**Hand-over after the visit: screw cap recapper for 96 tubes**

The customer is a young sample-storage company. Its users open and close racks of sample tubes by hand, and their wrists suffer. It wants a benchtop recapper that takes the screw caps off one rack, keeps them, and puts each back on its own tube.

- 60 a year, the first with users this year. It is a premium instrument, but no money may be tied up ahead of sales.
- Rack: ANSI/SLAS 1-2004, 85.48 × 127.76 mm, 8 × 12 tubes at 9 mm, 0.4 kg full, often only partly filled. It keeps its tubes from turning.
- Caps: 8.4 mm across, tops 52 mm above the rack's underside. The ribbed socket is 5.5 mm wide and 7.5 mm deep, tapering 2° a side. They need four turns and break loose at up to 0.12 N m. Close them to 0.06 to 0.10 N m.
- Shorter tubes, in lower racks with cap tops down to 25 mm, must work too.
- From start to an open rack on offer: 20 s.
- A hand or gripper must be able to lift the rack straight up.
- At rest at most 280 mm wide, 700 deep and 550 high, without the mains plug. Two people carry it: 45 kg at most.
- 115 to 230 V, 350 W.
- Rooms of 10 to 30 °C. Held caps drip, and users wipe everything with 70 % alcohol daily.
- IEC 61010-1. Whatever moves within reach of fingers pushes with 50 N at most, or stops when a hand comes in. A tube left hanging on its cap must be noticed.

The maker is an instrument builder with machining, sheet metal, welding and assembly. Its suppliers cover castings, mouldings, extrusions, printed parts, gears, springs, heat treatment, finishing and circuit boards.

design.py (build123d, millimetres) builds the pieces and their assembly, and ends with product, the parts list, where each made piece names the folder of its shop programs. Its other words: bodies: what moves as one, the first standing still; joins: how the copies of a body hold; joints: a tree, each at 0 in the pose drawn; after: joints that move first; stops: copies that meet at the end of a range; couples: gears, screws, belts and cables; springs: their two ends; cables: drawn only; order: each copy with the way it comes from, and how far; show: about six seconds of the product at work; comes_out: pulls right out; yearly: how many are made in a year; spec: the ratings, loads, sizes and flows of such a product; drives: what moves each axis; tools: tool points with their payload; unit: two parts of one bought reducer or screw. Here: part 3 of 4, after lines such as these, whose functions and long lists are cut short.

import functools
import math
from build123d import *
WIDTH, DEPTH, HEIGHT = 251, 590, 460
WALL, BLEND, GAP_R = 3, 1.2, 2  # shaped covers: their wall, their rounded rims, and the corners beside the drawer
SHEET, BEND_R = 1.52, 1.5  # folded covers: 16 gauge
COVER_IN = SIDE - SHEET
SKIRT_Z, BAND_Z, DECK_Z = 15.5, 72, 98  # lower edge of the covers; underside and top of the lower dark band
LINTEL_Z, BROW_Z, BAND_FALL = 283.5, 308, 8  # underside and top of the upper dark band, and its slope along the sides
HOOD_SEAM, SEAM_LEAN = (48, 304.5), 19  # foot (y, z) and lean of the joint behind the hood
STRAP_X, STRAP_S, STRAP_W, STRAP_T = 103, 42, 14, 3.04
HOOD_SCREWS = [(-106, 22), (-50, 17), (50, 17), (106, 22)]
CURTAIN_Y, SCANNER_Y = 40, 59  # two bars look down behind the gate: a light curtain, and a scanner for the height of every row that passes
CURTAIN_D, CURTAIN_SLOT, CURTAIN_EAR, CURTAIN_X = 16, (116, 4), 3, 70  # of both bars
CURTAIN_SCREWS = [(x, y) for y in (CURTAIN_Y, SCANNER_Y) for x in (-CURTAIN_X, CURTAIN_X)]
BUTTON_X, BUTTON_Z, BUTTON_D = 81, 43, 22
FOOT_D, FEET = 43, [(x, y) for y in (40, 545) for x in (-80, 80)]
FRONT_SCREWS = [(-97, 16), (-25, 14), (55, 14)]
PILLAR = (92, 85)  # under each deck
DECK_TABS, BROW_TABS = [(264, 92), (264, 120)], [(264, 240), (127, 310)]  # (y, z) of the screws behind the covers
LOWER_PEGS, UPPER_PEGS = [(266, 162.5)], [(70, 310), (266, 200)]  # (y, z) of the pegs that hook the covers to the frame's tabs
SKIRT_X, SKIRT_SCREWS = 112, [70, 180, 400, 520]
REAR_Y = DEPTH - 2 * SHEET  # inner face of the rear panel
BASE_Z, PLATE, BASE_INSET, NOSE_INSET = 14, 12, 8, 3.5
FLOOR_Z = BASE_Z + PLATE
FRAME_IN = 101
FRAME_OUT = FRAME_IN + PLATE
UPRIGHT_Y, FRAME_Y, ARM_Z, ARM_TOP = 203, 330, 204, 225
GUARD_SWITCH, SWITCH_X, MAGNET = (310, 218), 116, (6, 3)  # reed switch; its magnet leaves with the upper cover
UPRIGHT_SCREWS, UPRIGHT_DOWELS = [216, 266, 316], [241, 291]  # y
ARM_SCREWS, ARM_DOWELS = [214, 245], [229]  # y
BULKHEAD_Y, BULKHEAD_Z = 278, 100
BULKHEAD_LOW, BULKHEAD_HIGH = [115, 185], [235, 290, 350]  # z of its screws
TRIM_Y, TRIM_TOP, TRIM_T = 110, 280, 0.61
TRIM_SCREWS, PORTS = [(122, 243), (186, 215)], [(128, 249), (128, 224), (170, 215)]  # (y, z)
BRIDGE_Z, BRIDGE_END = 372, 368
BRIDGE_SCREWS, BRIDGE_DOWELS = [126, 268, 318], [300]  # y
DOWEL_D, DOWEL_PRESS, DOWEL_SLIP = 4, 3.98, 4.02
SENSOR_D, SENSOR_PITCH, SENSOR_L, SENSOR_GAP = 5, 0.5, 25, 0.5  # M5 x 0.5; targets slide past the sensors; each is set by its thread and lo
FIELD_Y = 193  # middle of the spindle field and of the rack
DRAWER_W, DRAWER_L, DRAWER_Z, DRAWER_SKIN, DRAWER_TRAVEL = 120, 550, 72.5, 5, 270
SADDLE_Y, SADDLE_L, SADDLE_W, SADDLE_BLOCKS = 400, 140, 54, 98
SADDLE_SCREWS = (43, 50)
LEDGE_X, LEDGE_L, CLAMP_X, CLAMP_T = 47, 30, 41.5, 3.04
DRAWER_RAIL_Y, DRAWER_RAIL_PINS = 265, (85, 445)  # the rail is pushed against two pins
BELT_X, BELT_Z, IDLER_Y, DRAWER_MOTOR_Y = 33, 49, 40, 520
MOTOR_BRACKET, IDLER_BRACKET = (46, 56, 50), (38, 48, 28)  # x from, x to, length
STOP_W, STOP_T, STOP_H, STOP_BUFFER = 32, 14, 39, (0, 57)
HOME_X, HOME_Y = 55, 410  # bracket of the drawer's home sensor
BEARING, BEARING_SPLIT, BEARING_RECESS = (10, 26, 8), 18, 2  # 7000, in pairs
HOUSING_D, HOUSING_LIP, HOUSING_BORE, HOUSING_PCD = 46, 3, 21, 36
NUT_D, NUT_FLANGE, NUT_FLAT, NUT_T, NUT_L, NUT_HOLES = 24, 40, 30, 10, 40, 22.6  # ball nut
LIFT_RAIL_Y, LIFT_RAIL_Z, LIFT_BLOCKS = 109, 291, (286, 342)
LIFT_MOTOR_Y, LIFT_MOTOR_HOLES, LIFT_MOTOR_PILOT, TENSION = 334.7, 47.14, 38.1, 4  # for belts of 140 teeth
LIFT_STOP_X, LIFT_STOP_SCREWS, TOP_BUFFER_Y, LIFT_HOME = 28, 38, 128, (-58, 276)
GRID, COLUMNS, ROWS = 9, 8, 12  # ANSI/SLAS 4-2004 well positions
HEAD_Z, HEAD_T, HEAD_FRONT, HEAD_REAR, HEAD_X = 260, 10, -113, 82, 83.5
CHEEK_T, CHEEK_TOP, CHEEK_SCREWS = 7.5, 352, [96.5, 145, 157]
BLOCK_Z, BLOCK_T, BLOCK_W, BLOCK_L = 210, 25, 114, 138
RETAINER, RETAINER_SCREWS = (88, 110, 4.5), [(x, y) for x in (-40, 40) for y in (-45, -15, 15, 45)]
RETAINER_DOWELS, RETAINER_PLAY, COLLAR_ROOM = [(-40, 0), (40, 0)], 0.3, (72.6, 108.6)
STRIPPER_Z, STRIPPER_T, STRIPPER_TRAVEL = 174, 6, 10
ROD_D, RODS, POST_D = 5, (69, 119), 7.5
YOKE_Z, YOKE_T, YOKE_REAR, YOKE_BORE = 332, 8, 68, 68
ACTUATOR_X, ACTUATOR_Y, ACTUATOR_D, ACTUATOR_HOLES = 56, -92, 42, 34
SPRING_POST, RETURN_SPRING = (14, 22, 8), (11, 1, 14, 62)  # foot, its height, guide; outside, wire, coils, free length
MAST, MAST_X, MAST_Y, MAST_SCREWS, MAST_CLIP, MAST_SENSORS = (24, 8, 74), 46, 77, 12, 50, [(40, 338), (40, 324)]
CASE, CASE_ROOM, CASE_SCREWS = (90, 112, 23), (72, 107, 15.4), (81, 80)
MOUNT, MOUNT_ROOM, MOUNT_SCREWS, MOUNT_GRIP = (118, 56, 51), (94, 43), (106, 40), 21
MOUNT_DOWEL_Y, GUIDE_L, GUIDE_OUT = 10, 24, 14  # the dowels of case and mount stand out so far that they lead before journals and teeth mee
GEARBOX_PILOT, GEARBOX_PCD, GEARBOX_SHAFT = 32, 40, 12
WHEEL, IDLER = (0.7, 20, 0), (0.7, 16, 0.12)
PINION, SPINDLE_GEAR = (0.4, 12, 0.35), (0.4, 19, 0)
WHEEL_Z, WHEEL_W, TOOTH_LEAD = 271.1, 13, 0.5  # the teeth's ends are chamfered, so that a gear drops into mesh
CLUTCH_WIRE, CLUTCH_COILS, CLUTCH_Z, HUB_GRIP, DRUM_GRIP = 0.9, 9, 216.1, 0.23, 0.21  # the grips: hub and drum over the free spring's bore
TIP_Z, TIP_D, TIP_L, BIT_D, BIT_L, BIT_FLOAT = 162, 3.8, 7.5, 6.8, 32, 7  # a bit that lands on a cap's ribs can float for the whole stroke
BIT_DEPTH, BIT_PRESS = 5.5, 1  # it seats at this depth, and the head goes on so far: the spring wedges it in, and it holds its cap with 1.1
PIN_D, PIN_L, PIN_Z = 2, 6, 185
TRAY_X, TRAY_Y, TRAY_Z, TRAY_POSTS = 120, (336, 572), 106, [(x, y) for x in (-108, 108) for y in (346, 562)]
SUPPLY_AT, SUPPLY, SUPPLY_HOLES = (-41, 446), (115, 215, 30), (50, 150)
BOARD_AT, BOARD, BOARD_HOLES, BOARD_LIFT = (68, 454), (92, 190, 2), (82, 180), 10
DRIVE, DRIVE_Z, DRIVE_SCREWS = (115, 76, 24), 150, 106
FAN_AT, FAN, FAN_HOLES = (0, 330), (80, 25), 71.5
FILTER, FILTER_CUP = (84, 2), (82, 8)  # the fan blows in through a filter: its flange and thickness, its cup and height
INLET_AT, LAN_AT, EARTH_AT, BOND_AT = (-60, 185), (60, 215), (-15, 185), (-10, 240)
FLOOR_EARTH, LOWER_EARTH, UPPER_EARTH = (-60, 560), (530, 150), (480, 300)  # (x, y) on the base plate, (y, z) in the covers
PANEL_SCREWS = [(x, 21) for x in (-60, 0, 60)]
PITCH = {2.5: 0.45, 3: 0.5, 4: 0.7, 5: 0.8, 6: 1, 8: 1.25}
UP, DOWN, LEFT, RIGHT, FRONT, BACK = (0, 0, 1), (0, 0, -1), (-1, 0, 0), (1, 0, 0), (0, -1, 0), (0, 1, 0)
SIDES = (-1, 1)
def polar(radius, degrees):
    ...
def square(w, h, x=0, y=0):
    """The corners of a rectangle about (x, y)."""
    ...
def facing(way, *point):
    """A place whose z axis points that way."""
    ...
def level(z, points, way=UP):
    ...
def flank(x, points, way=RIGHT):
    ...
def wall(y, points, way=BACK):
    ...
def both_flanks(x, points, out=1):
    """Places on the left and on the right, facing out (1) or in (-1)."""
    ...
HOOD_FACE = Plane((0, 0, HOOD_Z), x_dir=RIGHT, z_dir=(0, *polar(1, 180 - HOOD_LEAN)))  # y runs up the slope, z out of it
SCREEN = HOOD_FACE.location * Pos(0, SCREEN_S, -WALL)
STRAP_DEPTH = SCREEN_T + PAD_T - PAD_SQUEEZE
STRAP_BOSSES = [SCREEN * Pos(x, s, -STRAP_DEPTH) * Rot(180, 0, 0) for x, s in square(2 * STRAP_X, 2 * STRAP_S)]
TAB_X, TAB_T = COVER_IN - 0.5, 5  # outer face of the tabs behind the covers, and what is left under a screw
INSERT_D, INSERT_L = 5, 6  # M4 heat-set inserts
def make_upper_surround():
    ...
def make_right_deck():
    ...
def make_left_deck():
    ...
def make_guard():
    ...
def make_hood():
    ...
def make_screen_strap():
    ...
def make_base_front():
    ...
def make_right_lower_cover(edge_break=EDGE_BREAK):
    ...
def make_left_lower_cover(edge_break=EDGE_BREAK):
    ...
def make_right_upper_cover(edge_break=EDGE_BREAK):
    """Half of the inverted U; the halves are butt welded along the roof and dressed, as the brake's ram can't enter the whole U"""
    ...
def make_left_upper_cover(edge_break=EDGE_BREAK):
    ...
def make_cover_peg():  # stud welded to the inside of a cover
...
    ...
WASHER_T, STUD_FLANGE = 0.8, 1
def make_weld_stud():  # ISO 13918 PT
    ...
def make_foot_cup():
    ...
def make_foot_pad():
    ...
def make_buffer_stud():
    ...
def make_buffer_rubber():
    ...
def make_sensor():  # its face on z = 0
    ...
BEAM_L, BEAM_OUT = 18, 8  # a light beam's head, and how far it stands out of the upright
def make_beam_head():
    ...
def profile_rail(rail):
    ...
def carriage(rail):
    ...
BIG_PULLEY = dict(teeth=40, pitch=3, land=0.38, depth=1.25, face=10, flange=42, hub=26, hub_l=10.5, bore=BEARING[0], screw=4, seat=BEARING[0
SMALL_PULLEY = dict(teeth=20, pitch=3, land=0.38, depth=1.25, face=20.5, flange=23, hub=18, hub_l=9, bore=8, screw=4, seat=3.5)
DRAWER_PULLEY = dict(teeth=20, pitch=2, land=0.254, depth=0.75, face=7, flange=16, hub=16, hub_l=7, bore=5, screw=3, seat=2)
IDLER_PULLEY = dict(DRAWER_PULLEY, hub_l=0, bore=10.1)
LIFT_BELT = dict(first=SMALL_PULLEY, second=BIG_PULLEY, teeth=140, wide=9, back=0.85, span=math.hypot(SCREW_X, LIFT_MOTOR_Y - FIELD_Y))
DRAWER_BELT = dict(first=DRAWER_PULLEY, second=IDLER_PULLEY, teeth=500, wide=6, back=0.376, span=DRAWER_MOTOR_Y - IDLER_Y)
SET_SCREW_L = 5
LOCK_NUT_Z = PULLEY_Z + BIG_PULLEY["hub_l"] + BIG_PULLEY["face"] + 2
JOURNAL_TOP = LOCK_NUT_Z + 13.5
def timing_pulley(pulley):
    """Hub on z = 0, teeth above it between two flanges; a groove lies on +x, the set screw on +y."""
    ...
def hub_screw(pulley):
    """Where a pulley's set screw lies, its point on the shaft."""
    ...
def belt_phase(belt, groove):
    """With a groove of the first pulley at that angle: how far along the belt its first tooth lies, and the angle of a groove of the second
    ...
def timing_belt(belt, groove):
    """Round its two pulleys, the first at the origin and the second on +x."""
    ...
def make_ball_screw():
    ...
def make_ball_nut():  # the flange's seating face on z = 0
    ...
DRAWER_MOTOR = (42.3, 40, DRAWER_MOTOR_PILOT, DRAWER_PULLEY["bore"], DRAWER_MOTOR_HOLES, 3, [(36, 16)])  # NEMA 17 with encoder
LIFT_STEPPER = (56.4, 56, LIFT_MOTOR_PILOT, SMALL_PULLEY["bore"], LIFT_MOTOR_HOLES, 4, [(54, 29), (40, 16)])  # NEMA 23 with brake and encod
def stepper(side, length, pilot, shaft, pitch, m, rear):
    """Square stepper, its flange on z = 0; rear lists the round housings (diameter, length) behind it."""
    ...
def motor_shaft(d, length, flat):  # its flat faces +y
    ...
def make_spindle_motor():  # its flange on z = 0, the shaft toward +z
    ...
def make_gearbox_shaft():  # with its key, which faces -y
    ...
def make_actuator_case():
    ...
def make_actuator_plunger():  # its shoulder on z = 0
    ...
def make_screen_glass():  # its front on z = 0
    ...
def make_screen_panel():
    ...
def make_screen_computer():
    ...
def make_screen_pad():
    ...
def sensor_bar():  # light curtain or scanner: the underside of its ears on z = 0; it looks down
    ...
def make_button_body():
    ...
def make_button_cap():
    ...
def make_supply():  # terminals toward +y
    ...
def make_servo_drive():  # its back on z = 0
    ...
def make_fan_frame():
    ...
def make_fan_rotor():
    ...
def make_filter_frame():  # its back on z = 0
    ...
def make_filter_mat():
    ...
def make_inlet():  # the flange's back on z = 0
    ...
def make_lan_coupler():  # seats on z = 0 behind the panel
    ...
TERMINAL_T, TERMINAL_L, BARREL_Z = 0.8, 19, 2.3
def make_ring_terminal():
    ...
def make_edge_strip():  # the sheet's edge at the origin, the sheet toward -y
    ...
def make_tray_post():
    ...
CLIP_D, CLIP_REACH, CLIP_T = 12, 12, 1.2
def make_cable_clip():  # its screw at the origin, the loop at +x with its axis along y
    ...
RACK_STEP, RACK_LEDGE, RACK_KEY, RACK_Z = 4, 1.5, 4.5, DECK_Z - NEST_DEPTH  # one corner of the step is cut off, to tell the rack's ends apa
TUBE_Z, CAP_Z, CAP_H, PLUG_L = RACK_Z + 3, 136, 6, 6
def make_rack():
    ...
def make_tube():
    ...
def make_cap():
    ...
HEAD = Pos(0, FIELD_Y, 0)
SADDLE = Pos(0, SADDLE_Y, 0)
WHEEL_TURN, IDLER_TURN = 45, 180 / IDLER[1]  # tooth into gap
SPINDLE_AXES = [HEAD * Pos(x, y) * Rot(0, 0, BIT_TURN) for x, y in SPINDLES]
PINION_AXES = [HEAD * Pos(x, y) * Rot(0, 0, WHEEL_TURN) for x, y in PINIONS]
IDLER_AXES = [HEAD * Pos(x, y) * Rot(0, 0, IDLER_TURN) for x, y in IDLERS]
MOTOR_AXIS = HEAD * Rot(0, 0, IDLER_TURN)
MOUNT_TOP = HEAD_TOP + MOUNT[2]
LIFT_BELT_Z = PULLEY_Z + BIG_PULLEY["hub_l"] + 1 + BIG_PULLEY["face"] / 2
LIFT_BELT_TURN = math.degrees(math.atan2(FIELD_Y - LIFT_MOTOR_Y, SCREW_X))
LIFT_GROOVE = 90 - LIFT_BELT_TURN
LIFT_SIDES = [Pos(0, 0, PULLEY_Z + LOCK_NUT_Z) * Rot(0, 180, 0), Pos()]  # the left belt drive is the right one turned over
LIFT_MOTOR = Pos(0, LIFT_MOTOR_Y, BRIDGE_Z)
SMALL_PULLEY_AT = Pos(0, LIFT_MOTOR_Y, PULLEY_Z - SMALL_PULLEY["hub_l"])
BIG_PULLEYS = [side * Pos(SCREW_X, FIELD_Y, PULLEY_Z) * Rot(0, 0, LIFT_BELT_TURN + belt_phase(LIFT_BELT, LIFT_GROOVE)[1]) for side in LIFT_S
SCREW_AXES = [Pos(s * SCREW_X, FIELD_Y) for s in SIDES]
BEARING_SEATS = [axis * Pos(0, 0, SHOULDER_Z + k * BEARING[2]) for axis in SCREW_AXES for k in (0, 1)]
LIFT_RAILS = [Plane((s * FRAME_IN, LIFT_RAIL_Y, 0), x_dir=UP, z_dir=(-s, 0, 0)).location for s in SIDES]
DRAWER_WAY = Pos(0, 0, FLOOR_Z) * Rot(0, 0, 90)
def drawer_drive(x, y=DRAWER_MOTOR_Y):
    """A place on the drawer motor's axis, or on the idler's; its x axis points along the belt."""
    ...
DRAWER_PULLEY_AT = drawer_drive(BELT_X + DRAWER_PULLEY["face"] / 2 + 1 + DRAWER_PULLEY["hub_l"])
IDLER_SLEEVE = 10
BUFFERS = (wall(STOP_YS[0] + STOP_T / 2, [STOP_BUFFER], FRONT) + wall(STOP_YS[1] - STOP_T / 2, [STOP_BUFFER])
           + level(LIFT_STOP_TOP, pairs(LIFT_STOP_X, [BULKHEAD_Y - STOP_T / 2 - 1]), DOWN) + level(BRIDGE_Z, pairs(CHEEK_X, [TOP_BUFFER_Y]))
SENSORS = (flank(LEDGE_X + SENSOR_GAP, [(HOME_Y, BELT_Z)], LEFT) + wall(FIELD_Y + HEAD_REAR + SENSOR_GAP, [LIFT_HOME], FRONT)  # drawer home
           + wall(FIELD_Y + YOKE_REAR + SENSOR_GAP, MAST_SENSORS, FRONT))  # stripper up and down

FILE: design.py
SENSOR_NUTS = (flank(IDLER_BRACKET[1] + HOME_SHIFT[0], [(HOME_Y, BELT_Z)]) + wall(BULKHEAD_Y + PLATE, [LIFT_HOME]) + wall(FIELD_Y + MAST_Y + MAST[1] / 2, MAST_SENSORS)
               + flank(FRAME_IN, [GUARD_SWITCH], LEFT))
CLIPS = (level(FLOOR_Z, FLOOR_CLIPS) + [facing(BACK, x, BULKHEAD_Y + PLATE, z) * Rot(0, 0, 180) for x, z in WALL_CLIPS]
         + level(BRIDGE_TOP, BRIDGE_CLIPS) + [HEAD * Pos(MAST_CLIP, MAST_Y, HEAD_TOP + MAST[2]) * Rot(0, 0, 180)] + level(BRIDGE_TOP, PULLEY_CLIPS))
BUTTON = facing(FRONT, BUTTON_X, 0, BUTTON_Z)
FAN_SEAT = facing(BACK, FAN_AT[0], REAR_Y - FAN[1], FAN_AT[1])  # it blows toward its struts, into the housing
PANEL_BACK, BOARD_Z = REAR_Y + SHEET, TRAY_Z + BOARD_LIFT
FILTER_SEAT = facing(BACK, FAN_AT[0], PANEL_BACK, FAN_AT[1])
GEAR_BUSHES = [HEAD * p for p in level(HEAD_TOP, PINIONS + IDLERS) + level(HEAD_TOP + CASE_ROOM[2], PINIONS + IDLERS, DOWN)]
RAIL_PINS = level(FLOOR_Z + DRAWER_RAIL["gap"] - 1, FLOOR_PINS, DOWN) + both_flanks(FRAME_IN - LIFT_RAIL["gap"] + 0.5, FRAME_PINS)  # the carriages pass over them
EARTH, BOND = wall(PANEL_BACK, [EARTH_AT, BOND_AT], FRONT)  # the inlet's earth has a stud to itself; all bonds start from the other
COVER_STUDS = [p * Rot(0, 0, -90) for p in both_flanks(COVER_IN, [LOWER_EARTH], -1)] + flank(-COVER_IN, [UPPER_EARTH])
EARTH_LUG, FLOOR_LUG = EARTH * Pos(0, 0, SHEET), Pos(*FLOOR_EARTH, FLOOR_Z) * Rot(0, 0, 90)
BOND_LUGS = [BOND * Pos(0, 0, SHEET + k * TERMINAL_T) * Rot(0, 0, 60 * k - 120) for k in range(5)]
COVER_LUGS = [stud * Pos(0, 0, STUD_FLANGE + WASHER_T) for stud in COVER_STUDS]


def pinion_of(x, y):
    """The number of the pinion that turns the spindle at (x, y)."""
    return min(range(len(PINIONS)), key=lambda k: math.dist(PINIONS[k], (x, y)))


def gear_turn(x, y):
    """A spindle gear shows its pinion a gap."""
    px, py = PINIONS[pinion_of(x, y)]
    return math.degrees(math.atan2(py - y, px - x)) + 180 / SPINDLE_GEAR[1]


def on_head(z, points, way=UP):
    return [HEAD * place for place in level(z, points, way)]


if __name__ == "__main__":
    upright, side_frame, trim, cheek, side_bar, stop, strap = make_upright(), make_side_frame(), make_frame_trim(), make_cheek(), make_side_bar(), make_drawer_stop(), make_screen_strap()
    housing, spacer, ball_screw, ball_nut = make_bearing_housing(), make_pulley_spacer(), make_ball_screw(), make_ball_nut()
    spindle_gear, spindle_shaft, clutch, bit_spring, bit = make_spindle_gear(), make_spindle_shaft(), make_clutch_spring(), make_bit_spring(), make_bit()
    pinion_shaft, idler, post, rod, shim, peg = make_pinion_shaft(), make_idler_gear(), make_stripper_post(), make_stripper_rod(), make_cheek_shim(), make_cover_peg()
    lift_rail, lift_carriage, drawer_carriage = profile_rail(LIFT_RAIL), carriage(LIFT_RAIL), carriage(DRAWER_RAIL)
    big_pulley, lift_belt, actuator, beam_head, tray_post, clip = timing_pulley(BIG_PULLEY), timing_belt(LIFT_BELT, LIFT_GROOVE), make_actuator_case(), make_beam_head(), make_tray_post(), make_cable_clip()
    insert, hub_set_screw, washer, lug, pad = ring(4, INSERT_D, -INSERT_L, 0), set_screw(4, SET_SCREW_L), ring(4.3, 9, 0, WASHER_T), make_ring_terminal(), make_screen_pad()
    assembly = Compound(children=[
        Pos() * make_base_plate(),  # Base plate-1
        *[p * make_foot_cup() for p in level(0, FEET)],  # Foot
        *[p * make_foot_pad() for p in level(0, FEET)],  # Foot pad
        *[Pos(x, 0, 0) * upright for x in (-FRAME_OUT, FRAME_IN)],  # Upright
        *[p * cap_screw(5, 16) for p in level(BASE_Z + UPRIGHT_SINK, pairs(FRAME_X, UPRIGHT_SCREWS), DOWN)],  # Upright screw
        *[p * dowel(DOWEL_D, 16) for z, ys in ((FLOOR_Z, UPRIGHT_DOWELS), (ARM_Z, ARM_DOWELS), (BRIDGE_Z, BRIDGE_DOWELS)) for p in level(z - 8, pairs(FRAME_X, ys))],  # Frame dowel
        *[p * dowel(DOWEL_D, PIN_LENGTH) for p in RAIL_PINS],  # Rail pin
        *[Pos(x, 0, 0) * side_frame for x in (-FRAME_OUT, FRAME_IN)],  # Side frame
        *[p * cap_screw(5, 30) for p in level(ARM_TOP, pairs(FRAME_X, ARM_SCREWS))],  # Arm screw
        *[Pos(x, 0, 0) * trim for x in (-FRAME_OUT - TRIM_T, FRAME_OUT)],  # Frame trim
        *[p * pan_screw(3, 8) for p in both_flanks(FRAME_OUT + TRIM_T, TRIM_SCREWS)],  # Trim screw
        Pos(0, BULKHEAD_Y, 0) * make_bulkhead(),  # Bulkhead-1
        *[p * cap_screw(5, 20) for p in both_flanks(FRAME_OUT, [(BULKHEAD_Y + PLATE / 2, z) for z in BULKHEAD_LOW + BULKHEAD_HIGH])],  # Bulkhead screw
        Pos(0, 0, BRIDGE_Z) * make_bridge(),  # Bridge-1
        *[p * cap_screw(5, 20) for p in level(BRIDGE_TOP, pairs(FRAME_X, BRIDGE_SCREWS))],  # Bridge screw
        *[p * make_buffer_stud() for p in BUFFERS],  # Buffer stud
        *[p * make_buffer_rubber() for p in BUFFERS],  # Buffer
        *[p * make_sensor() for p in SENSORS],  # Sensor
        *[p * nut(SENSOR_D, 8, 2.5) for p in SENSOR_NUTS],  # Sensor nut

        DRAWER_WAY * Pos(DRAWER_RAIL_Y, 0, 0) * profile_rail(DRAWER_RAIL),  # Drawer rail-1
        *[DRAWER_WAY * Pos(y, 0, DRAWER_RAIL["h"] - DRAWER_RAIL["sink"]) * cap_screw(3, 12) for y in rail_holes(DRAWER_RAIL, DRAWER_RAIL_Y)],  # Drawer rail screw
        *[DRAWER_WAY * Pos(SADDLE_Y + s * SADDLE_BLOCKS / 2, 0, 0) * drawer_carriage for s in SIDES],  # Drawer carriage
        SADDLE * Pos(0, 0, SADDLE_Z) * make_saddle(),  # Saddle-1

        *[SADDLE * p * cap_screw(3, 12) for p in level(SADDLE_Z + SADDLE_GRIP[0], SADDLE_BOLTS)],  # Saddle screw
        *[SADDLE * p * dowel(DOWEL_D, PIN_LENGTH) for z in (SADDLE_Z, DRAWER_Z) for p in level(z - PIN_LENGTH / 2, SADDLE_PINS)],  # Saddle dowel
        SADDLE * Pos(0, 0, LEDGE_Z[2]) * make_belt_clamp(),  # Belt clamp-1
        *[SADDLE * p * cap_screw(3, 10) for p in level(LEDGE_Z[2] + CLAMP_T, CLAMP_BOLTS)],  # Clamp screw
        Pos() * make_drawer(),  # Drawer-1
        *[SADDLE * p * cap_screw(4, 20) for p in level(DRAWER_Z - SADDLE_GRIP[1], square(*SADDLE_SCREWS), DOWN)],  # Drawer screw
        *[Pos(0, y, 0) * stop for y in STOP_YS],  # Drawer stop
        Pos() * make_motor_bracket(),  # Motor bracket-1
        Pos() * make_idler_bracket(),  # Idler bracket-1
        Pos() * make_home_bracket(),  # Home bracket-1
        *[p * cap_screw(4, 16) for p in level(BASE_Z + UNDER_SINK, STOP_SCREWS + MOTOR_BRACKET_SCREWS + IDLER_BRACKET_SCREWS + HOME_SCREWS, DOWN)],  # Bracket screw
        drawer_drive(MOTOR_BRACKET[1]) * stepper(*DRAWER_MOTOR),  # Drawer motor-1
        drawer_drive(MOTOR_BRACKET[1]) * motor_shaft(DRAWER_PULLEY["bore"], 26, 16),  # Drawer motor shaft-1
        *[p * cap_screw(3, 10) for p in flank(MOTOR_BRACKET[0] + 3.5, DRAWER_MOTOR_BOLTS, LEFT)],  # Drawer motor screw
        DRAWER_PULLEY_AT * timing_pulley(DRAWER_PULLEY),  # Drawer pulley-1
        DRAWER_PULLEY_AT * hub_screw(DRAWER_PULLEY) * set_screw(3, SET_SCREW_L),  # Drawer pulley screw-1
        drawer_drive(IDLER_BRACKET[0], IDLER_Y) * ring(5, IDLER_PULLEY["bore"] - 0.1, 0, IDLER_SLEEVE),  # Idler bearing-1
        drawer_drive(IDLER_BRACKET[0] - 0.5, IDLER_Y) * Rot(0, 0, belt_phase(DRAWER_BELT, 0)[1]) * timing_pulley(IDLER_PULLEY),  # Idler pulley-1
        drawer_drive(IDLER_BRACKET[0] - IDLER_SLEEVE, IDLER_Y) * cap_screw(5, 20),  # Idler screw-1
        drawer_drive(BELT_X) * timing_belt(DRAWER_BELT, 0),  # Drawer belt-1

        *[p * Pos(LIFT_RAIL_Z, 0, 0) * lift_rail for p in LIFT_RAILS],  # Lift rail
        *[p * Pos(z, 0, LIFT_RAIL["h"] - LIFT_RAIL["sink"]) * cap_screw(3, 10) for p in LIFT_RAILS for z in rail_holes(LIFT_RAIL, LIFT_RAIL_Z)],  # Lift rail screw
        *[p * Pos(z, 0, 0) * lift_carriage for p in LIFT_RAILS for z in LIFT_BLOCKS],  # Lift carriage
        *[Pos(x, 0, 0) * cheek for x in (-HEAD_X - CHEEK_T, HEAD_X)],  # Cheek
        *[Pos(x, 0, 0) * shim for x in (-HEAD_X, PLATE_X)],  # Cheek shim
        *[p * cap_screw(3, 10) for p in both_flanks(HEAD_X, CARRIAGE_BOLTS, -1)],  # Carriage screw
        *[p * cap_screw(4, 16) for p in both_flanks(HEAD_X + CHEEK_T, CHEEK_BOLTS)],  # Cheek screw
        Pos(0, BULKHEAD_Y, LIFT_STOP_TOP) * make_lift_stop(),  # Lift stop-1
        *[p * cap_screw(4, 20) for p in wall(BULKHEAD_Y - STOP_T + UNDER_SINK, LIFT_STOP_BOLTS, FRONT)],  # Lift stop screw
        *[p * Pos(0, 0, SHOULDER_Z) * ball_screw for p in SCREW_AXES],  # Ball screw
        *[p * Pos(0, 0, HEAD_Z) * ball_nut for p in SCREW_AXES],  # Ball nut
        *[p * cap_screw(4, 20) for p in on_head(HEAD_Z - NUT_T, NUT_BOLTS, DOWN)],  # Ball nut screw
        *[p * Pos(0, 0, SHOULDER_Z - HOUSING_LIP) * housing for p in SCREW_AXES],  # Bearing housing
        *[p * cap_screw(4, 20) for p in level(BRIDGE_TOP - UNDER_SINK, HOUSING_BOLTS)],  # Housing screw
        *[p * ring(BEARING[0], BEARING_SPLIT - 0.1, 0, BEARING[2]) for p in BEARING_SEATS],  # Inner ring
        *[p * ring(BEARING_SPLIT, BEARING[1], 0, BEARING[2]) for p in BEARING_SEATS],  # Outer ring
        *[p * Pos(0, 0, BRIDGE_Z + BEARING_RECESS) * spacer for p in SCREW_AXES],  # Pulley spacer
        *[p * big_pulley for p in BIG_PULLEYS],  # Screw pulley
        *[p * Pos(0, 0, LOCK_NUT_Z) * locking_nut(BEARING[0]) for p in SCREW_AXES],  # Lock nut
        LIFT_MOTOR * stepper(*LIFT_STEPPER),  # Lift motor-1
        LIFT_MOTOR * motor_shaft(SMALL_PULLEY["bore"], 30, 27),  # Lift motor shaft-1
        *[p * cap_screw(4, 12) for p in level(BRIDGE_TOP - UNDER_SINK, LIFT_MOTOR_BOLTS)],  # Lift motor screw
        SMALL_PULLEY_AT * timing_pulley(SMALL_PULLEY),  # Motor pulley-1
        *[p * hub_set_screw for p in [q * hub_screw(BIG_PULLEY) for q in BIG_PULLEYS] + [SMALL_PULLEY_AT * hub_screw(SMALL_PULLEY)]],  # Pulley screw
        *[side * Pos(0, LIFT_MOTOR_Y, LIFT_BELT_Z) * Rot(0, 0, LIFT_BELT_TURN) * lift_belt for side in LIFT_SIDES],  # Lift belt

        HEAD * Pos(0, 0, HEAD_Z) * make_head_plate(),  # Head plate-1
        *[p * bush(GEAR_PIN) for p in GEAR_BUSHES],  # Gear bush
        *[p * bush(ROD_D) for p in on_head(HEAD_Z, square(*RODS), DOWN)],  # Rod bush
        *[p * side_bar for p in on_head(BLOCK_TOP, BAR_DOWELS)],  # Side bar
        *[p * dowel(DOWEL_D, 36) for p in on_head(BLOCK_TOP - 5, BAR_DOWELS)],  # Bar dowel
        HEAD * Pos(0, 0, BLOCK_Z) * make_guide_block(),  # Guide block-1
        *[p * cap_screw(4, 60) for p in on_head(BLOCK_Z - WASHER_T, BAR_BOLTS, DOWN)],  # Block screw
        *[p * washer for p in on_head(BLOCK_Z, BAR_BOLTS, DOWN) + on_head(HEAD_TOP + CASE[2], square(*CASE_SCREWS)) + [stud * Pos(0, 0, STUD_FLANGE) for stud in COVER_STUDS]],  # Washer
        HEAD * Pos(0, 0, BLOCK_Z) * make_retainer(),  # Retainer-1
        *[p * dowel(DOWEL_D, PIN_LENGTH) for p in on_head(BLOCK_Z, RETAINER_DOWELS)],  # Retainer dowel
        *[p * cap_screw(3, 12) for p in on_head(BLOCK_Z, RETAINER_SCREWS, DOWN)],  # Retainer screw
        *[HEAD * Pos(x, y) * Rot(0, 0, gear_turn(x, y)) * spindle_gear for x, y in SPINDLES],  # Spindle gear
        *[p * spindle_shaft for p in SPINDLE_AXES],  # Spindle shaft
        *[p * Pos(0, 0, CLUTCH_Z) * clutch for p in SPINDLE_AXES],  # Clutch spring
        *[p * facing(RIGHT, -PIN_L / 2, 0, PIN_Z) * dowel(PIN_D, PIN_L) for p in SPINDLE_AXES],  # Cross pin
        *[p * Pos(0, 0, BIT_TOP) * bit_spring for p in SPINDLE_AXES],  # Bit spring
        *[p * bit for p in SPINDLE_AXES],  # Bit
        *[p * pinion_shaft for p in PINION_AXES],  # Pinion shaft
        *[p * Pos(0, 0, WHEEL_Z) * idler for p in IDLER_AXES],  # Idler gear
        MOTOR_AXIS * Pos(0, 0, WHEEL_Z) * make_drive_pinion(),  # Drive pinion-1
        MOTOR_AXIS * facing(FRONT, 0, -GEARBOX_SHAFT / 2 - 6, SET_SCREW_Z) * set_screw(6, 6),  # Pinion screw-1
        HEAD * Pos(0, 0, HEAD_TOP) * make_gear_case(),  # Gear case-1
        *[p * dowel(DOWEL_D, GUIDE_L) for p in on_head(HEAD_TOP + GUIDE_OUT - GUIDE_L, CASE_DOWELS)],  # Case dowel
        *[p * cap_screw(4, 30) for p in on_head(HEAD_TOP + CASE[2] + WASHER_T, square(*CASE_SCREWS))],  # Case screw
        HEAD * Pos(0, 0, HEAD_TOP) * make_motor_mount(),  # Motor mount-1
        *[p * dowel(DOWEL_D, GUIDE_L) for p in on_head(HEAD_TOP + GUIDE_OUT - GUIDE_L, MOUNT_DOWELS)],  # Mount dowel
        *[p * cap_screw(4, 30) for p in on_head(HEAD_TOP + MOUNT_GRIP, square(*MOUNT_SCREWS))],  # Mount screw
        HEAD * facing(DOWN, 0, 0, MOUNT_TOP) * make_spindle_motor(),  # Spindle motor-1
        MOTOR_AXIS * facing(DOWN, 0, 0, MOUNT_TOP) * make_gearbox_shaft(),  # Spindle motor shaft-1
        *[p * cap_screw(5, 16) for p in on_head(HEAD_TOP + MOUNT_ROOM[1], GEARBOX_BOLTS, DOWN)],  # Gearbox screw
        HEAD * Pos(MAST_X, MAST_Y, HEAD_TOP) * make_mast(),  # Mast-1
        *[p * cap_screw(4, 20) for p in on_head(HEAD_Z, MAST_BOLTS, DOWN)],  # Mast screw

        HEAD * Pos(0, 0, STRIPPER_Z) * make_stripper_plate(),  # Stripper plate-1
        *[p * flat_screw(4, 12) for p in on_head(STRIPPER_Z, square(*RODS), DOWN)],  # Stripper screw
        *[p * post for p in on_head(STRIPPER_Z + STRIPPER_T, square(*RODS))],  # Stripper post
        *[p * rod for p in on_head(BLOCK_Z, square(*RODS))],  # Stripper rod
        HEAD * Pos(0, 0, YOKE_Z) * make_yoke(),  # Yoke-1
        *[p * locking_nut(4) for p in on_head(YOKE_Z + YOKE_T, square(*RODS) + ACTUATORS)],  # Yoke nut
        *[p * Rot(0, 0, a) * actuator for p, a in zip(on_head(HEAD_TOP, ACTUATORS), ACTUATOR_TURNS)],  # Actuator
        *[p * make_actuator_plunger() for p in on_head(YOKE_Z, ACTUATORS)],  # Plunger
        *[p * cap_screw(4, 16) for p in on_head(HEAD_Z, ACTUATOR_BOLTS, DOWN)],  # Actuator screw
        HEAD * Pos(0, ACTUATOR_Y, HEAD_TOP) * make_spring_post(),  # Spring post-1
        HEAD * Pos(0, ACTUATOR_Y, HEAD_TOP + SPRING_POST[1]) * make_return_spring(),  # Return spring-1
        HEAD * Pos(0, ACTUATOR_Y, HEAD_Z - 2) * ring(8.4, 24, 0, 2),  # Post washer-1
        HEAD * facing(DOWN, 0, ACTUATOR_Y, HEAD_Z - 2) * cap_screw(8, 20),  # Post screw-1

        Pos() * make_base_front(),  # Base front-1
        Pos() * make_left_deck(),  # Left deck-1
        Pos() * make_right_deck(),  # Right deck-1
        *[p * insert for p in level(FLOOR_Z, FRONT_SCREWS + pairs(PILLAR[0], [PILLAR[1]]), DOWN) + level(BROW_Z, HOOD_SCREWS, DOWN) + STRAP_BOSSES + level(BROW_Z, CURTAIN_SCREWS)],  # Insert
        *[p * cap_screw(4, 12) for p in level(BASE_Z + UNDER_SINK, FRONT_SCREWS + pairs(PILLAR[0], [PILLAR[1]]), DOWN)],  # Front screw
        *[p * cap_screw(4, 12) for p in both_flanks(FRAME_OUT + TAB_T, DECK_TABS)],  # Deck screw
        Pos() * make_guard(),  # Guard-1
        Pos() * make_upper_surround(),  # Upper surround-1
        *[p * cap_screw(4, 12) for p in both_flanks(FRAME_OUT + TAB_T, BROW_TABS)],  # Surround screw
        Pos() * make_hood(),  # Hood-1
        *[p * cap_screw(4, 12) for p in level(BROW_Z - 6, HOOD_SCREWS, DOWN)],  # Hood screw
        SCREEN * make_screen_glass(),  # Screen glass-1
        SCREEN * make_screen_panel(),  # Screen-1
        SCREEN * make_screen_computer(),  # Screen computer-1
        *[SCREEN * Pos(0, s * STRAP_S, -STRAP_DEPTH - STRAP_T) * strap for s in SIDES],  # Screen strap
        *[SCREEN * Pos(0, s * STRAP_S, -STRAP_DEPTH) * pad for s in SIDES],  # Screen pad
        *[p * Pos(0, 0, STRAP_T) * button_screw(4, 8) for p in STRAP_BOSSES],  # Strap screw
        Pos() * make_left_lower_cover(),  # Left lower cover-1
        Pos() * make_right_lower_cover(),  # Right lower cover-1
        Pos() * make_left_upper_cover(),  # Left upper cover-1
        Pos() * make_right_upper_cover(),  # Right upper cover-1
        *[p * peg for pegs in (LOWER_PEGS, UPPER_PEGS) for p in both_flanks(COVER_IN, pegs, -1)],  # Cover peg
        *[p * button_screw(4, 8) for p in level(SKIRT_Z, pairs(SKIRT_X, SKIRT_SCREWS), DOWN) + wall(DEPTH, COVER_BOLTS)],  # Cover screw
        Pos(0, REAR_Y, 0) * make_rear_panel(),  # Rear panel-1
        *[p * clinch_nut(4) for p in wall(REAR_Y, COVER_BOLTS, FRONT)],  # Cover nut
        *[p * button_screw(4, 10) for p in wall(PANEL_BACK, PANEL_SCREWS)],  # Panel screw

        BUTTON * make_button_body(),  # Button-1
        BUTTON * make_button_cap(),  # Button cap-1
        BUTTON * Pos(0, 0, -WALL - 3) * nut(BUTTON_D, 25, 3),  # Button nut-1
        *[p * beam_head for p in both_flanks(FRAME_IN - BEAM_OUT, BEAMS, -1)],  # Light beam
        Pos(0, CURTAIN_Y, BROW_Z) * sensor_bar(),  # Light curtain-1
        Pos(0, SCANNER_Y, BROW_Z) * sensor_bar(),  # Height scanner-1
        *[p * button_screw(4, 8) for p in level(BROW_Z + CURTAIN_EAR, CURTAIN_SCREWS)],  # Curtain screw
        facing(RIGHT, SWITCH_X, *GUARD_SWITCH) * make_sensor(),  # Guard switch-1
        facing(LEFT, COVER_IN, *GUARD_SWITCH) * dowel(*MAGNET),  # Guard magnet-1
        *[p * tray_post for p in level(FLOOR_Z, TRAY_POSTS)],  # Tray post
        Pos() * make_tray(),  # Tray-1
        Pos(0, TRAY_Y[1], TRAY_Z) * make_edge_strip(),  # Edge strip-1
        *[p * button_screw(4, 8) for p in level(TRAY_TOP, TRAY_POSTS)],  # Tray screw
        Pos(*SUPPLY_AT, TRAY_TOP) * make_supply(),  # Power supply-1
        *[p * pan_screw(4, 5) for p in level(TRAY_Z, SUPPLY_BOLTS, DOWN)],  # Supply screw
        *[p * ring(3, CLINCH_HOLE[3], 0, BOARD_LIFT) for p in level(TRAY_Z, BOARD_BOLTS)],  # Standoff
        Pos(*BOARD_AT, BOARD_Z) * make_motion_board(),  # Motion board-1
        *[p * pan_screw(3, 8) for p in level(BOARD_Z + BOARD[2], BOARD_BOLTS)],  # Board screw
        facing(BACK, 0, BULKHEAD_Y + PLATE, DRIVE_Z) * make_servo_drive(),  # Servo drive-1
        *[p * cap_screw(4, 12) for p in wall(BULKHEAD_Y + PLATE + 3, DRIVE_BOLTS)],  # Drive screw
        FAN_SEAT * make_fan_frame(),  # Fan-1
        FAN_SEAT * make_fan_rotor(),  # Fan rotor-1
        FILTER_SEAT * make_filter_frame(),  # Fan filter-1
        FILTER_SEAT * make_filter_mat(),  # Filter mat-1
        *[p * button_screw(4, 16) for p in wall(PANEL_BACK + FILTER[1], FAN_BOLTS)],  # Fan screw
        *[p * locking_nut(4) for p in wall(REAR_Y - 4, FAN_BOLTS, FRONT)],  # Fan nut
        facing(BACK, INLET_AT[0], PANEL_BACK, INLET_AT[1]) * make_inlet(),  # Mains inlet-1
        *[p * clinch_nut(3) for p in wall(REAR_Y, INLET_BOLTS, FRONT)],  # Inlet nut
        *[p * button_screw(3, 8) for p in wall(PANEL_BACK + 3, INLET_BOLTS)],  # Inlet screw
        facing(BACK, LAN_AT[0], REAR_Y, LAN_AT[1]) * make_lan_coupler(),  # Network socket-1
        *[p * button_screw(3, 8) for p in wall(PANEL_BACK, LAN_BOLTS)],  # Socket screw
        *[p * spun((0, 0), (4, 0), (4, 11.5), (3.1, 12), (0, 12)) for p in (EARTH, BOND)],  # Earth stud
        *[p * make_weld_stud() for p in COVER_STUDS],  # Cover stud
        *[p * lug for p in (EARTH_LUG, *BOND_LUGS, *COVER_LUGS, FLOOR_LUG)],  # Earth terminal
        *[p * Pos(0, 0, TERMINAL_T) * locking_nut(4) for p in (EARTH_LUG, BOND_LUGS[-1], *COVER_LUGS)],  # Earth nut
        FLOOR_LUG * Pos(0, 0, TERMINAL_T) * pan_screw(4, 10),  # Earth screw-1
        *[p * clip for p in CLIPS],  # Cable clip
        *[p * Pos(0, 0, 2 * CLIP_T) * button_screw(4, 10) for p in CLIPS],  # Clip screw

        HEAD * Pos(0, 0, RACK_Z) * make_rack(),  # Rack-1
        *[p * make_tube() for p in SPINDLE_AXES],  # Tube
        *[p * make_cap() for p in SPINDLE_AXES],  # Cap
    ])


# ==== Product

def copies(name, count, first=1):
    return [f"{name}-{k}" for k in range(first, first + count)]


def made(name, material, finish, **more):
    return {name: {"folder": name.lower().replace(" ", "_"), "material": material, "finish": finish, **more}}


def standard(size, *names):
    return {name: {"bought": size} for name in names}


def unit(sold_as, *parts):
    """The pieces of one bought unit: name, material, finish, grams, and what else is known of it."""
    return {name: {"bought": sold_as, "material": material, "finish": finish, "grams": grams, **(more[0] if more else {})} for name, material, finish, grams, *more in parts}


def thread(d, start, end, male=False, pitch=None):
    return {"male": male, "d": d, "pitch": pitch or PITCH[d], "from": list(start), "to": list(end)}


def threads(d, points, start, end, male=False, pitch=None):
    """Threads along z."""
    return {"threads": [thread(d, (x, y, start), (x, y, end), male, pitch) for x, y in points]}


def hub_thread(pulley):
    return {"threads": [thread(pulley["screw"], (0, pulley["bore"] / 2, pulley["hub_l"] / 2), (0, pulley["hub"] / 2, pulley["hub_l"] / 2))]}


def carriage_threads(rail):
    return threads(3, square(rail["along"], rail["across"]), rail["top"], rail["top"] - rail["deep"])


def hinge(name, on, x, y, z, axis=UP):
    return {"name": name, "type": "hinge", "on": on, "moves": name, "at": [x, y, z], "axis": list(axis)}


def slide(name, on, at, axis, start, end):
    return {"name": name, "type": "slide", "on": on, "moves": name, "at": list(at), "axis": list(axis), "range": [start, end]}


def put(names, way=UP, travel=40, **more):
    return {"put": [names] if isinstance(names, str) else list(names), "from": list(way), "travel": travel, **more}


def put_both(name, count, travel=40, out=1, first=1):
    """The left copies from the left, the right ones from the right (out = -1: both from between them)."""
    return [put(copies(name, count // 2, first + k * count // 2), (s * out, 0, 0), travel) for k, s in enumerate(SIDES)]


def group(name, *steps):
    return {"group": name, "steps": list(steps)}


ALU, STEEL, STAINLESS, HARD_STAINLESS, GEAR_STEEL = "aluminium 6061-T6", "steel DC01", "stainless steel 303", "stainless steel 420", "case-hardening steel 16MnCr5"
WHITE, DARK, AXIS = "#e4e2e0 paint", "#3c4043 paint", [(0, 0)]
UNSCREW, ONTO_CAPS = PLUG_L, STRIPPER_Z - TIP_Z - BIT_DEPTH  # a cap is turned until it is clear of its tube; the stripper's way down to the caps
N, SETS, LINKS = len(SPINDLES), len(PINIONS), len(IDLERS)
SHAFTS = SETS + LINKS
SCREEN_IN, SEAM_UP = tuple(-HOOD_FACE.z_dir), (0, *polar(1, 90 - SEAM_LEAN))

PIECES = {
    **made("Base plate", ALU, "aluminium"), **made("Upright", ALU, "#2b2b2d paint"), **made("Side frame", ALU, "aluminium"), **made("Frame trim", "stainless steel 304", "stainless steel"),
    **made("Bulkhead", ALU, "#2b2b2d paint"), **made("Bridge", ALU, "aluminium"), **made("Saddle", ALU, "aluminium"), **made("Belt clamp", "stainless steel 304", "stainless steel"),
    **made("Drawer", ALU, DARK), **made("Drawer stop", ALU, "aluminium"), **made("Motor bracket", ALU, "aluminium"), **made("Idler bracket", ALU, "aluminium"), **made("Home bracket", ALU, "aluminium"),
    **made("Cheek", ALU, "aluminium"), **made("Cheek shim", "stainless steel 304", "stainless steel"), **made("Lift stop", ALU, "aluminium"), **made("Bearing housing", ALU, "aluminium"), **made("Pulley spacer", STAINLESS, "stainless steel"),
    **made("Head plate", ALU, "aluminium"), **made("Side bar", ALU, "aluminium"), **made("Guide block", "acetal (POM)", "white plastic"), **made("Retainer", "brass C360", "brass"),
    **made("Spindle gear", HARD_STAINLESS, "stainless steel"), **made("Spindle shaft", HARD_STAINLESS, "stainless steel"), **made("Bit", HARD_STAINLESS, "stainless steel"),
    **made("Clutch spring", "spring steel", "grey steel"), **made("Bit spring", "stainless steel 304", "stainless steel"), **made("Return spring", "stainless steel 304", "stainless steel"),
    **made("Pinion shaft", GEAR_STEEL, "blackened steel"), **made("Idler gear", GEAR_STEEL, "blackened steel"), **made("Drive pinion", GEAR_STEEL, "blackened steel"),
    **made("Gear case", ALU, "aluminium"), **made("Motor mount", ALU, "aluminium"), **made("Mast", ALU, "aluminium"),

    **made("Stripper plate", ALU, "aluminium"), **made("Yoke", ALU, "aluminium"), **made("Spring post", STAINLESS, "stainless steel"),
    **made("Stripper post", STAINLESS, "stainless steel", threads=[thread(4, (0, 0, 0), (0, 0, POST_THREAD)), thread(4, (0, 0, POST_L), (0, 0, POST_L - POST_THREAD))]),
    **made("Stripper rod", STAINLESS, "stainless steel", threads=[thread(4, (0, 0, -RELIEF_W), (0, 0, -ROD_ENDS[0]), True), thread(4, (0, 0, ROD_L + RELIEF_W), (0, 0, ROD_L + ROD_ENDS[1]), True)]),
    **made("Base front", "PA12", WHITE), **made("Hood", "PA12", WHITE), **made("Left deck", "PA12", DARK), **made("Right deck", "PA12", DARK), **made("Upper surround", "PETG", DARK),
    **made("Guard", "PETG", "clear"), **made("Screen strap", "stainless steel 304", "stainless steel"), **made("Tray", STEEL, "zinc steel"), **made("Rear panel", STEEL, WHITE),
    **made("Left lower cover", STEEL, WHITE), **made("Right lower cover", STEEL, WHITE), **made("Left upper cover", STEEL, WHITE), **made("Right upper cover", STEEL, WHITE),
    **made("Cover peg", "mild steel S235", WHITE), **made("Motion board", "FR4", "green plastic"),

    # Screws that turn or ride on drawer and head, and the set screws, go in with thread locker; it is not listed as a join
    **standard("ISO4762 M3x10", "Clamp screw", "Drawer motor screw", "Lift rail screw", "Carriage screw"),
    **standard("ISO4762 M3x12", "Drawer rail screw", "Saddle screw", "Retainer screw"),
    **standard("ISO4762 M4x12", "Lift motor screw", "Front screw", "Deck screw", "Surround screw", "Hood screw", "Drive screw"),
    **standard("ISO4762 M4x16", "Bracket screw", "Cheek screw", "Actuator screw"),
    **standard("ISO4762 M4x20", "Drawer screw", "Lift stop screw", "Ball nut screw", "Housing screw", "Mast screw"),
    **standard("ISO4762 M4x30", "Case screw", "Mount screw"), **standard("ISO4762 M4x60", "Block screw"),
    **standard("ISO4762 M5x16", "Upright screw", "Gearbox screw"), **standard("ISO4762 M5x20", "Bulkhead screw", "Bridge screw", "Idler screw"),
    **standard("ISO4762 M5x30", "Arm screw"), **standard("ISO4762 M8x20", "Post screw"), **standard("ISO10642 M4x12", "Stripper screw"),
    **standard("ISO7045 M3x8", "Trim screw", "Board screw"), **standard("ISO7045 M4x5", "Supply screw"), **standard("ISO7045 M4x10", "Earth screw"),
    **standard("ISO7380 M3x8", "Inlet screw", "Socket screw"), **standard("ISO7380 M4x16", "Fan screw"),
    **standard("ISO7380 M4x8", "Cover screw", "Tray screw", "Strap screw", "Curtain screw"), **standard("ISO7380 M4x10", "Panel screw", "Clip screw"),
    **standard("ISO4026 M3x5", "Drawer pulley screw"), **standard("ISO4026 M4x5", "Pulley screw"), **standard("ISO4026 M6x6", "Pinion screw"),
    **standard("ISO10511 M4", "Yoke nut", "Fan nut", "Earth nut"), **standard("ISO10511 M10x1", "Lock nut"), **standard("ISO4035 M5x0.5", "Sensor nut"), **standard("ISO7089 M4", "Washer"),
    **standard("ISO2338 2x6", "Cross pin"), **standard("ISO2338 4x12", "Rail pin", "Saddle dowel", "Retainer dowel"), **standard("ISO2338 4x16", "Frame dowel"),
    **standard("ISO2338 4x24", "Case dowel", "Mount dowel"), **standard("ISO2338 4x36", "Bar dowel"),
    **standard("INSERT M4x6", "Insert"), **standard("CLINCH M4", "Cover nut"), **standard("CLINCH M3", "Inlet nut"),
    **standard("STANDOFF M3x10", "Standoff"), **standard("STUD M4x12", "Earth stud"), **standard("MAGNET 6x3", "Guard magnet"),

    **unit("machine foot 43 x 14 with stud M8 x 11", ("Foot", "steel", "zinc steel", 105, threads(8, AXIS, BASE_Z, BASE_Z + 11, True)), ("Foot pad", "rubber", "black rubber", 7)),
    **unit("polyurethane buffer 10 x 8, 95 Shore A, on a stud M4 x 10", ("Buffer stud", "steel", "zinc steel", 1.9, threads(4, AXIS, 0, 10, True)), ("Buffer", "polyurethane rubber", "black rubber", 0.5)),
    **unit("large or penny washer ISO7093 M8, 24 x 2, zinc steel", ("Post washer", "steel", "zinc steel", 6.2)),
    **unit("profile rail and carriage miniature 15, standard, 420 long, 4.61 kN", ("Drawer rail", "bearing steel", "ground steel", 445), ("Drawer carriage", "bearing steel", "ground steel", 59, carriage_threads(DRAWER_RAIL))),
    **unit("profile rail and carriage miniature 9, standard, 158 long, 1.86 kN", ("Lift rail", "bearing steel", "ground steel", 60), ("Lift carriage", "bearing steel", "ground steel", 16, carriage_threads(LIFT_RAIL))),
    **unit("ball screw and nut 12 x 4, thread 190 long, 8.8 kN",
           ("Ball screw", "bearing steel", "bright steel", 185, threads(BEARING[0], AXIS, LOCK_NUT_Z - SHOULDER_Z - 2, JOURNAL_TOP - SHOULDER_Z, True, 1)),
           ("Ball nut", "bearing steel", "grey steel", 137)),
    **unit("angular contact ball bearing 7000, 10 x 26 x 8, sealed", ("Inner ring", "bearing steel", "ground steel", 7), ("Outer ring", "bearing steel", "ground steel", 12)),
    **unit("NEMA stepper motor 17, 42 x 40, D shaft 5, 0.42 N m, 1.7 A, with encoder", ("Drawer motor", "steel", "black paint", 315, threads(3, square(DRAWER_MOTOR_HOLES, DRAWER_MOTOR_HOLES), 0, -4.5)), ("Drawer motor shaft", "stainless steel 303", "ground steel", 5)),
    **unit("NEMA stepper motor 23, 56 x 56, D shaft 8, 1.2 N m, 2 A, with 24 V spring brake and encoder",
           ("Lift motor", "steel", "black paint", 1090, threads(4, square(LIFT_MOTOR_HOLES, LIFT_MOTOR_HOLES), 0, -6)), ("Lift motor shaft", "stainless steel 303", "ground steel", 14)),
    **unit("brushless motor 24 V 150 W with encoder and planetary gearbox 35:1, 18 N m, keyed shaft 12", ("Spindle motor", "steel", "black paint", 1300, threads(5, GEARBOX_BOLTS, 0, -10)), ("Spindle motor shaft", "steel", "ground steel", 26)),
    **unit("captive linear stepper actuator 42 mm, 24 V 1 A, 200 N, 12 stroke",
           ("Actuator", "steel", "grey steel", 230, threads(4, pairs(ACTUATOR_HOLES / 2, [0]), 0, 7)), ("Plunger", "stainless steel 303", "stainless steel", 9, threads(4, AXIS, 0, ROD_ENDS[1], True))),
    **unit("timing pulley GT2, 20 teeth, 6 mm belt, bore 5", ("Drawer pulley", "aluminium 6061", "aluminium", 6, hub_thread(DRAWER_PULLEY))),
    **unit("toothed idler pulley GT2, 20 teeth, with ball bearings, bore 5", ("Idler bearing", "bearing steel", "ground steel", 3), ("Idler pulley", "aluminium 6061", "aluminium", 2)),
    **unit("flanged timing pulley HTD 3M-09, 40 teeth, bored 10", ("Screw pulley", "aluminium 6061", "aluminium", 46, hub_thread(BIG_PULLEY))),
    **unit("flanged timing pulley HTD 3M-20, 20 teeth, bored 8", ("Motor pulley", "aluminium 6061", "aluminium", 17, hub_thread(SMALL_PULLEY))),
    **unit("timing belt round-tooth 2 mm, 6 wide, endless, 1000 long, 500 teeth", ("Drawer belt", "rubber", "black rubber", 7.5, {"flexible": True})),
    **unit("timing belt round-tooth 3 mm, 9 wide, endless, 420 long, 140 teeth", ("Lift belt", "rubber", "black rubber", 10, {"flexible": True})),
    **unit("flanged plain bush 5 x 7 x 5, flange 11, plastic", ("Rod bush", "filled pa6 with solid lubricant", "dark grey plastic", 0.2)),
    **unit("flanged composite bush 6 x 8 x 8, flange 12", ("Gear bush", "mild steel strip with sintered bronze and PTFE lining", "tin-plated steel", 1.79)),
    **unit("inductive proximity sensor M5 x 0.5, 25 long, 24 V, PNP, range 1 mm on all metals", ("Sensor", "stainless steel", "stainless steel", 5, threads(SENSOR_D, AXIS, 0, -SENSOR_L, True, SENSOR_PITCH))),
    **unit("reed switch M5 x 0.5, 25 long, 24 V 0.5 A", ("Guard switch", "stainless steel", "stainless steel", 5, threads(SENSOR_D, AXIS, 0, -SENSOR_L, True, SENSOR_PITCH))),
    **unit("through-beam light sensor M5 x 0.5, 24 V, sender or receiver", ("Light beam", "stainless steel", "stainless steel", 4, threads(SENSOR_D, AXIS, -BEAM_OUT, -BEAM_L, True, SENSOR_PITCH))),
    **unit("safety reflex light curtain 120 wide, range 250, on only while it sees its background, 24 V, two self-testing outputs", ("Light curtain", "ABS", "black plastic", 55)),
    **unit("laser line height sensor 120 wide, range 250, to 0.5 mm, USB", ("Height scanner", "ABS", "black plastic", 55)),
    **unit("self-adhesive foam strip 12 x 3", ("Screen pad", "foam", "black foam", 0.8)),
    **unit("clip-on edge protection strip for 1 to 2 mm sheet, 200 long", ("Edge strip", "PVC", "black plastic", 4.3)),
    **unit("weld stud M4 x 12, ISO 13918 PT, steel 4.8, copper plated", ("Cover stud", "mild steel S235", "copper plated steel", 1.04, threads(4, AXIS, 2, 12, True))),
    **unit("7 inch touch panel computer, 24 V 8 W, with Ethernet", ("Screen glass", "glass", "#120c10 plastic", 90), ("Screen", "glass", "#9a9db3 plastic", 100), ("Screen computer", "steel", "zinc steel", 330)),
    **unit("steel push button switch 22 mm with 24 V light ring, latching, normally closed, 5 A", ("Button", "stainless steel 304", "stainless steel", 28.8, threads(BUTTON_D, AXIS, 0, -16, True, 1)), ("Button cap", "stainless steel 304", "stainless steel", 4.8)),
    **unit("thin brass nut M22 x 1", ("Button nut", "nickel brass", "nickel", 5, threads(BUTTON_D, AXIS, 0, 3, pitch=1))),
    **unit("switch-mode power supply in a steel cage, 115 to 230 V in, 24 V 14.6 A 350 W out", ("Power supply", "aluminium", "aluminium", 760, threads(4, square(*SUPPLY_HOLES), 0, 4))),
    **unit("brushless servo drive 24 V, 10 A, 20 A peak", ("Servo drive", "aluminium", "black paint", 210)),
    **unit("axial fan 80 x 80 x 25, 24 V, 64 m3/h", ("Fan", "pbt, glass-filled", "black plastic", 43.5), ("Fan rotor", "pbt, glass-filled", "dark grey plastic", 30)),
    **unit("filter guard for an 80 mm fan, with foam mat", ("Fan filter", "ABS", "black plastic", 12), ("Filter mat", "foam", "black foam", 1)),
    **unit("IEC appliance inlet with switch and fuse, C14, 10 A, screwed", ("Mains inlet", "nylon", "black plastic", 28)),
    **unit("RJ45 panel coupler, screwed", ("Network socket", "nylon", "black plastic", 12, threads(3, pairs(14, [0]), 0, -6))),
    **unit("earth ring lug M4 for 1.5 mm2", ("Earth terminal", "tinned copper", "tin", 0.7)),
    **unit("hexagon standoff M4 x 80, male-female", ("Tray post", "steel", "zinc steel", 26, {"threads": [thread(4, (0, 0, 0), (0, 0, -8), True), thread(4, (0, 0, TRAY_Z - FLOOR_Z), (0, 0, TRAY_Z - FLOOR_Z - 10))]})),
    **unit("nylon cable clamp for a 12 bundle, M4", ("Cable clip", "nylon", "black plastic", 1)),
    **unit("96-place tube rack, ANSI/SLAS 1-2004", ("Rack", "PP", "white plastic", 75, {"prop": True})),
    **unit("sample tube 1.40 ml, internal thread", ("Tube", "PP", "clear", 0.7, {"prop": True})),
    **unit("screw cap for internal-thread tubes", ("Cap", "PP", "#b9bcc0 plastic", 0.3, {"prop": True})),
}

BODIES = {
    "frame": [],
    "drawer": ["Drawer-1", "Saddle-1", "Belt clamp-1", "Rack-1", *copies("Saddle dowel", 4), *copies("Drawer carriage", 2), *copies("Saddle screw", 8), *copies("Clamp screw", 2), *copies("Drawer screw", 4), *copies("Tube", N)],
    "caps": copies("Cap", N),
    "button": ["Button cap-1"],
    "drawer motor": ["Drawer motor shaft-1", "Drawer pulley-1", "Drawer pulley screw-1"],
    "drawer idler": ["Idler pulley-1"],
    "lift": ["Head plate-1", "Guide block-1", "Retainer-1", "Gear case-1", "Motor mount-1", "Spindle motor-1", "Mast-1", "Spring post-1", "Return spring-1", "Post washer-1", "Post screw-1", "Cable clip-5", "Clip screw-5", *copies("Sensor", 2, 3), *copies("Sensor nut", 2, 3),
             *[copy for name, count in (("Lift carriage", 4), ("Cheek", 2), ("Cheek shim", 2), ("Carriage screw", 16), ("Cheek screw", 6), ("Ball nut", 2), ("Ball nut screw", 8), ("Gear bush", 2 * SHAFTS), ("Rod bush", 4),
                                        ("Side bar", 2), ("Bar dowel", 2), ("Block screw", 4), ("Retainer screw", 8), ("Retainer dowel", 2), ("Case dowel", 2), ("Mount dowel", 2), ("Case screw", 4), ("Mount screw", 4), ("Gearbox screw", 4), ("Mast screw", 2),
                                        ("Washer", 8), ("Actuator", 3), ("Actuator screw", 6)) for copy in copies(name, count)]],
    "lift motor": ["Lift motor shaft-1", "Motor pulley-1", "Pulley screw-3"],
    **{f"ball screw {k}": [f"{name}-{k}" for name in ("Ball screw", "Pulley spacer", "Screw pulley", "Pulley screw", "Lock nut")] + copies("Inner ring", 2, 2 * k - 1) for k in (1, 2)},
    "stripper": ["Stripper plate-1", "Yoke-1", *copies("Stripper screw", 4), *copies("Stripper post", 4), *copies("Stripper rod", 4), *copies("Yoke nut", 7), *copies("Plunger", 3)],
    "spin": ["Drive pinion-1", "Pinion screw-1", "Spindle motor shaft-1"],
    **{f"idler {k}": [f"Idler gear-{k}"] for k in range(1, LINKS + 1)},
    **{f"wheel {k}": [f"Pinion shaft-{k}"] for k in range(1, SETS + 1)},
    **{f"spindle {k}": [f"{name}-{k}" for name in ("Spindle shaft", "Spindle gear", "Clutch spring", "Cross pin", "Bit spring")] for k in range(1, N + 1)},
    **{f"bit {k}": [f"Bit-{k}"] for k in range(1, N + 1)},
}


def gear_train():
    """Who turns whom, from the drive pinion outward: wheels and idlers mesh where they lie half a diagonal apart.
    Of the meshes that drive a gear side by side only the first is listed"""
    waiting = [(f"wheel {k}", f"Pinion shaft-{k}", at) for k, at in enumerate(PINIONS, 1)] + [(f"idler {k}", f"Idler gear-{k}", at) for k, at in enumerate(IDLERS, 1)]
    turning, couples = [("spin", "Drive pinion-1", (0, 0))], []
    for joint, copy, at in turning:
        for gear in [g for g in waiting if math.dist(g[2], at) < 1.5 * GRID]:
            waiting.remove(gear)
            turning.append(gear)
            couples.append({"follows": gear[0], "drive": joint, "ratio": -(IDLER[1] / WHEEL[1]) ** (1 if "wheel" in gear[0] else -1), "between": [gear[1], copy]})
    return couples + [{"follows": f"spindle {k}", "drive": f"wheel {pinion_of(*at) + 1}", "ratio": -PINION[1] / SPINDLE_GEAR[1], "between": [f"Spindle gear-{k}", f"Pinion shaft-{pinion_of(*at) + 1}"]}
                      for k, at in enumerate(SPINDLES, 1)]


def earthed(k, way):
    """The steps that give a cover its earth point."""
    return [put(copy, way, 15) for copy in (f"Cover stud-{k}", f"Washer-{8 + k}", f"Earth terminal-{6 + k}", f"Earth nut-{2 + k}")]


def floated(mm):
    """All bits pushed up their stems."""
    return {f"bit {k}": mm for k in range(1, N + 1)}


HEAD_ORDER = [
    # Each spindle is pinned by itself, lying on an anvil; its clutch is greased and gauged to 0.07 to 0.09 N m
    *[group(f"spindle {k}", put(f"Spindle shaft-{k}"), put(f"Bit spring-{k}", DOWN, 30), put(f"Bit-{k}", DOWN, 15), put(f"Cross pin-{k}", FRONT, 8), put(f"Clutch spring-{k}", UP, 10)) for k in range(1, N + 1)],
    put("Guide block-1"), *[put(f"@spindle {k}", DOWN, 20) for k in range(1, N + 1)],
    group("retainer", put("Retainer-1"), put(copies("Retainer dowel", 2), UP, 10)), put("@retainer", DOWN, 65), put(copies("Retainer screw", 8), DOWN, 15),
    put(copies("Spindle gear", N), UP, 20), put(copies("Side bar", 2)),
    group("plate", put("Head plate-1"), put(copies("Gear bush", SHAFTS), UP, 10), put(copies("Rod bush", 4), DOWN, 8), put(copies("Bar dowel", 2), DOWN, 10), put(copies("Case dowel", 2) + copies("Mount dowel", 2), UP, 12),
          put(copies("Actuator", 3) + copies("Plunger", 3)), put(copies("Actuator screw", 6), DOWN, 20), put("Spring post-1"), put("Post washer-1", DOWN), put("Post screw-1", DOWN), put("Mast-1"), put(copies("Mast screw", 2), DOWN, 25),
          put(copies("Sensor", 2, 3), BACK, 20), put(copies("Sensor nut", 2, 3), BACK, 20), put("Cable clip-5"), put("Clip screw-5")),
    put("@plate"), put(copies("Washer", 4), DOWN, 5), put(copies("Block screw", 4), DOWN, 65),
    put(copies("Pinion shaft", SETS), UP, 45), put(copies("Idler gear", LINKS), UP, 25),  # greased, and dropped through their bushes one by one
    group("case", put("Gear case-1"), put(copies("Gear bush", SHAFTS, SHAFTS + 1), DOWN, 20)), put("@case"), put(copies("Washer", 4, 5), UP, 5), put(copies("Case screw", 4)),
    group("motor", put("Motor mount-1"), put(["Spindle motor-1", "Spindle motor shaft-1"]), put(copies("Gearbox screw", 4), DOWN, 20), put("Drive pinion-1", DOWN, 25), put("Pinion screw-1", (*polar(1, IDLER_TURN - 90), 0), 10)),
    put("@motor", UP, 60), put(copies("Mount screw", 4), UP, 60),
    group("stripper", put("Stripper plate-1"), put(copies("Stripper post", 4)), put(copies("Stripper screw", 4), DOWN, 15), put(copies("Stripper rod", 4), UP, 10)),
    put("@stripper", DOWN, 140), put("Return spring-1", UP, 60), put("Yoke-1", UP, 110), put(copies("Yoke nut", 7), UP, 10),
    put(copies("Ball screw", 2) + copies("Ball nut", 2), DOWN, 170), put(copies("Ball nut screw", 8)[::4], DOWN, 25),  # one screw a nut, finger tight
]

ORDER = [
    put("Base plate-1"), put(copies("Foot", 4) + copies("Foot pad", 4), DOWN, 15),
    put(copies("Rail pin", 2), UP, 12), put(["Drawer rail-1", *copies("Drawer carriage", 2)]), put(copies("Drawer rail screw", 7) + ["Drawer rail screw-9"]),
    put(["Drawer rail screw-8", *copies("Drawer rail screw", 2, 10)], aside={copy: [0, -50, 0] for copy in copies("Drawer carriage", 2)}),
    put(copies("Drawer stop", 2)), put(["Buffer stud-1", "Buffer-1"], BACK, 12), put(["Buffer stud-2", "Buffer-2"], FRONT, 12),
    group("home", put("Home bracket-1"), put("Sensor-1", RIGHT, 25), put("Sensor nut-1", RIGHT, 12)), put("@home"),
    group("drawer drive", put("Motor bracket-1"), put(["Drawer motor-1", "Drawer motor shaft-1"], RIGHT), put(copies("Drawer motor screw", 4), LEFT, 15), put("Drawer pulley-1", LEFT, 20), put("Drawer pulley screw-1", UP, 10)),
    group("drawer idler", put("Idler bracket-1"), put(["Idler bearing-1", "Idler pulley-1"], LEFT, 15), put("Idler screw-1", LEFT, 25)),
    put("@drawer drive"), put("@drawer idler"), put(copies("Bracket screw", 10), DOWN, 20),
    group("saddle", put("Saddle-1"), put(copies("Saddle dowel", 2), DOWN, 10), put(copies("Saddle dowel", 2, 3), UP, 10)), put("@saddle"), put(copies("Saddle screw", 8)),
    {"put": ["Drawer belt-1"], "in_place": "wound"},  # an endless belt, laid over its pulleys and tightened by the idler
    put("Belt clamp-1"), put(copies("Clamp screw", 2)), put("Drawer-1"), put(copies("Drawer screw", 4), DOWN, 70),
    put(copies("Cable clip", 2)), put(copies("Clip screw", 2)), put("Earth terminal-10"), put("Earth screw-1"),
    put(copies("Frame dowel", 4), UP, 12), put(copies("Upright", 2)), put(copies("Upright screw", 6), DOWN, 20), *put_both("Light beam", 4, 12, -1), put(copies("Frame dowel", 2, 5), UP, 12),
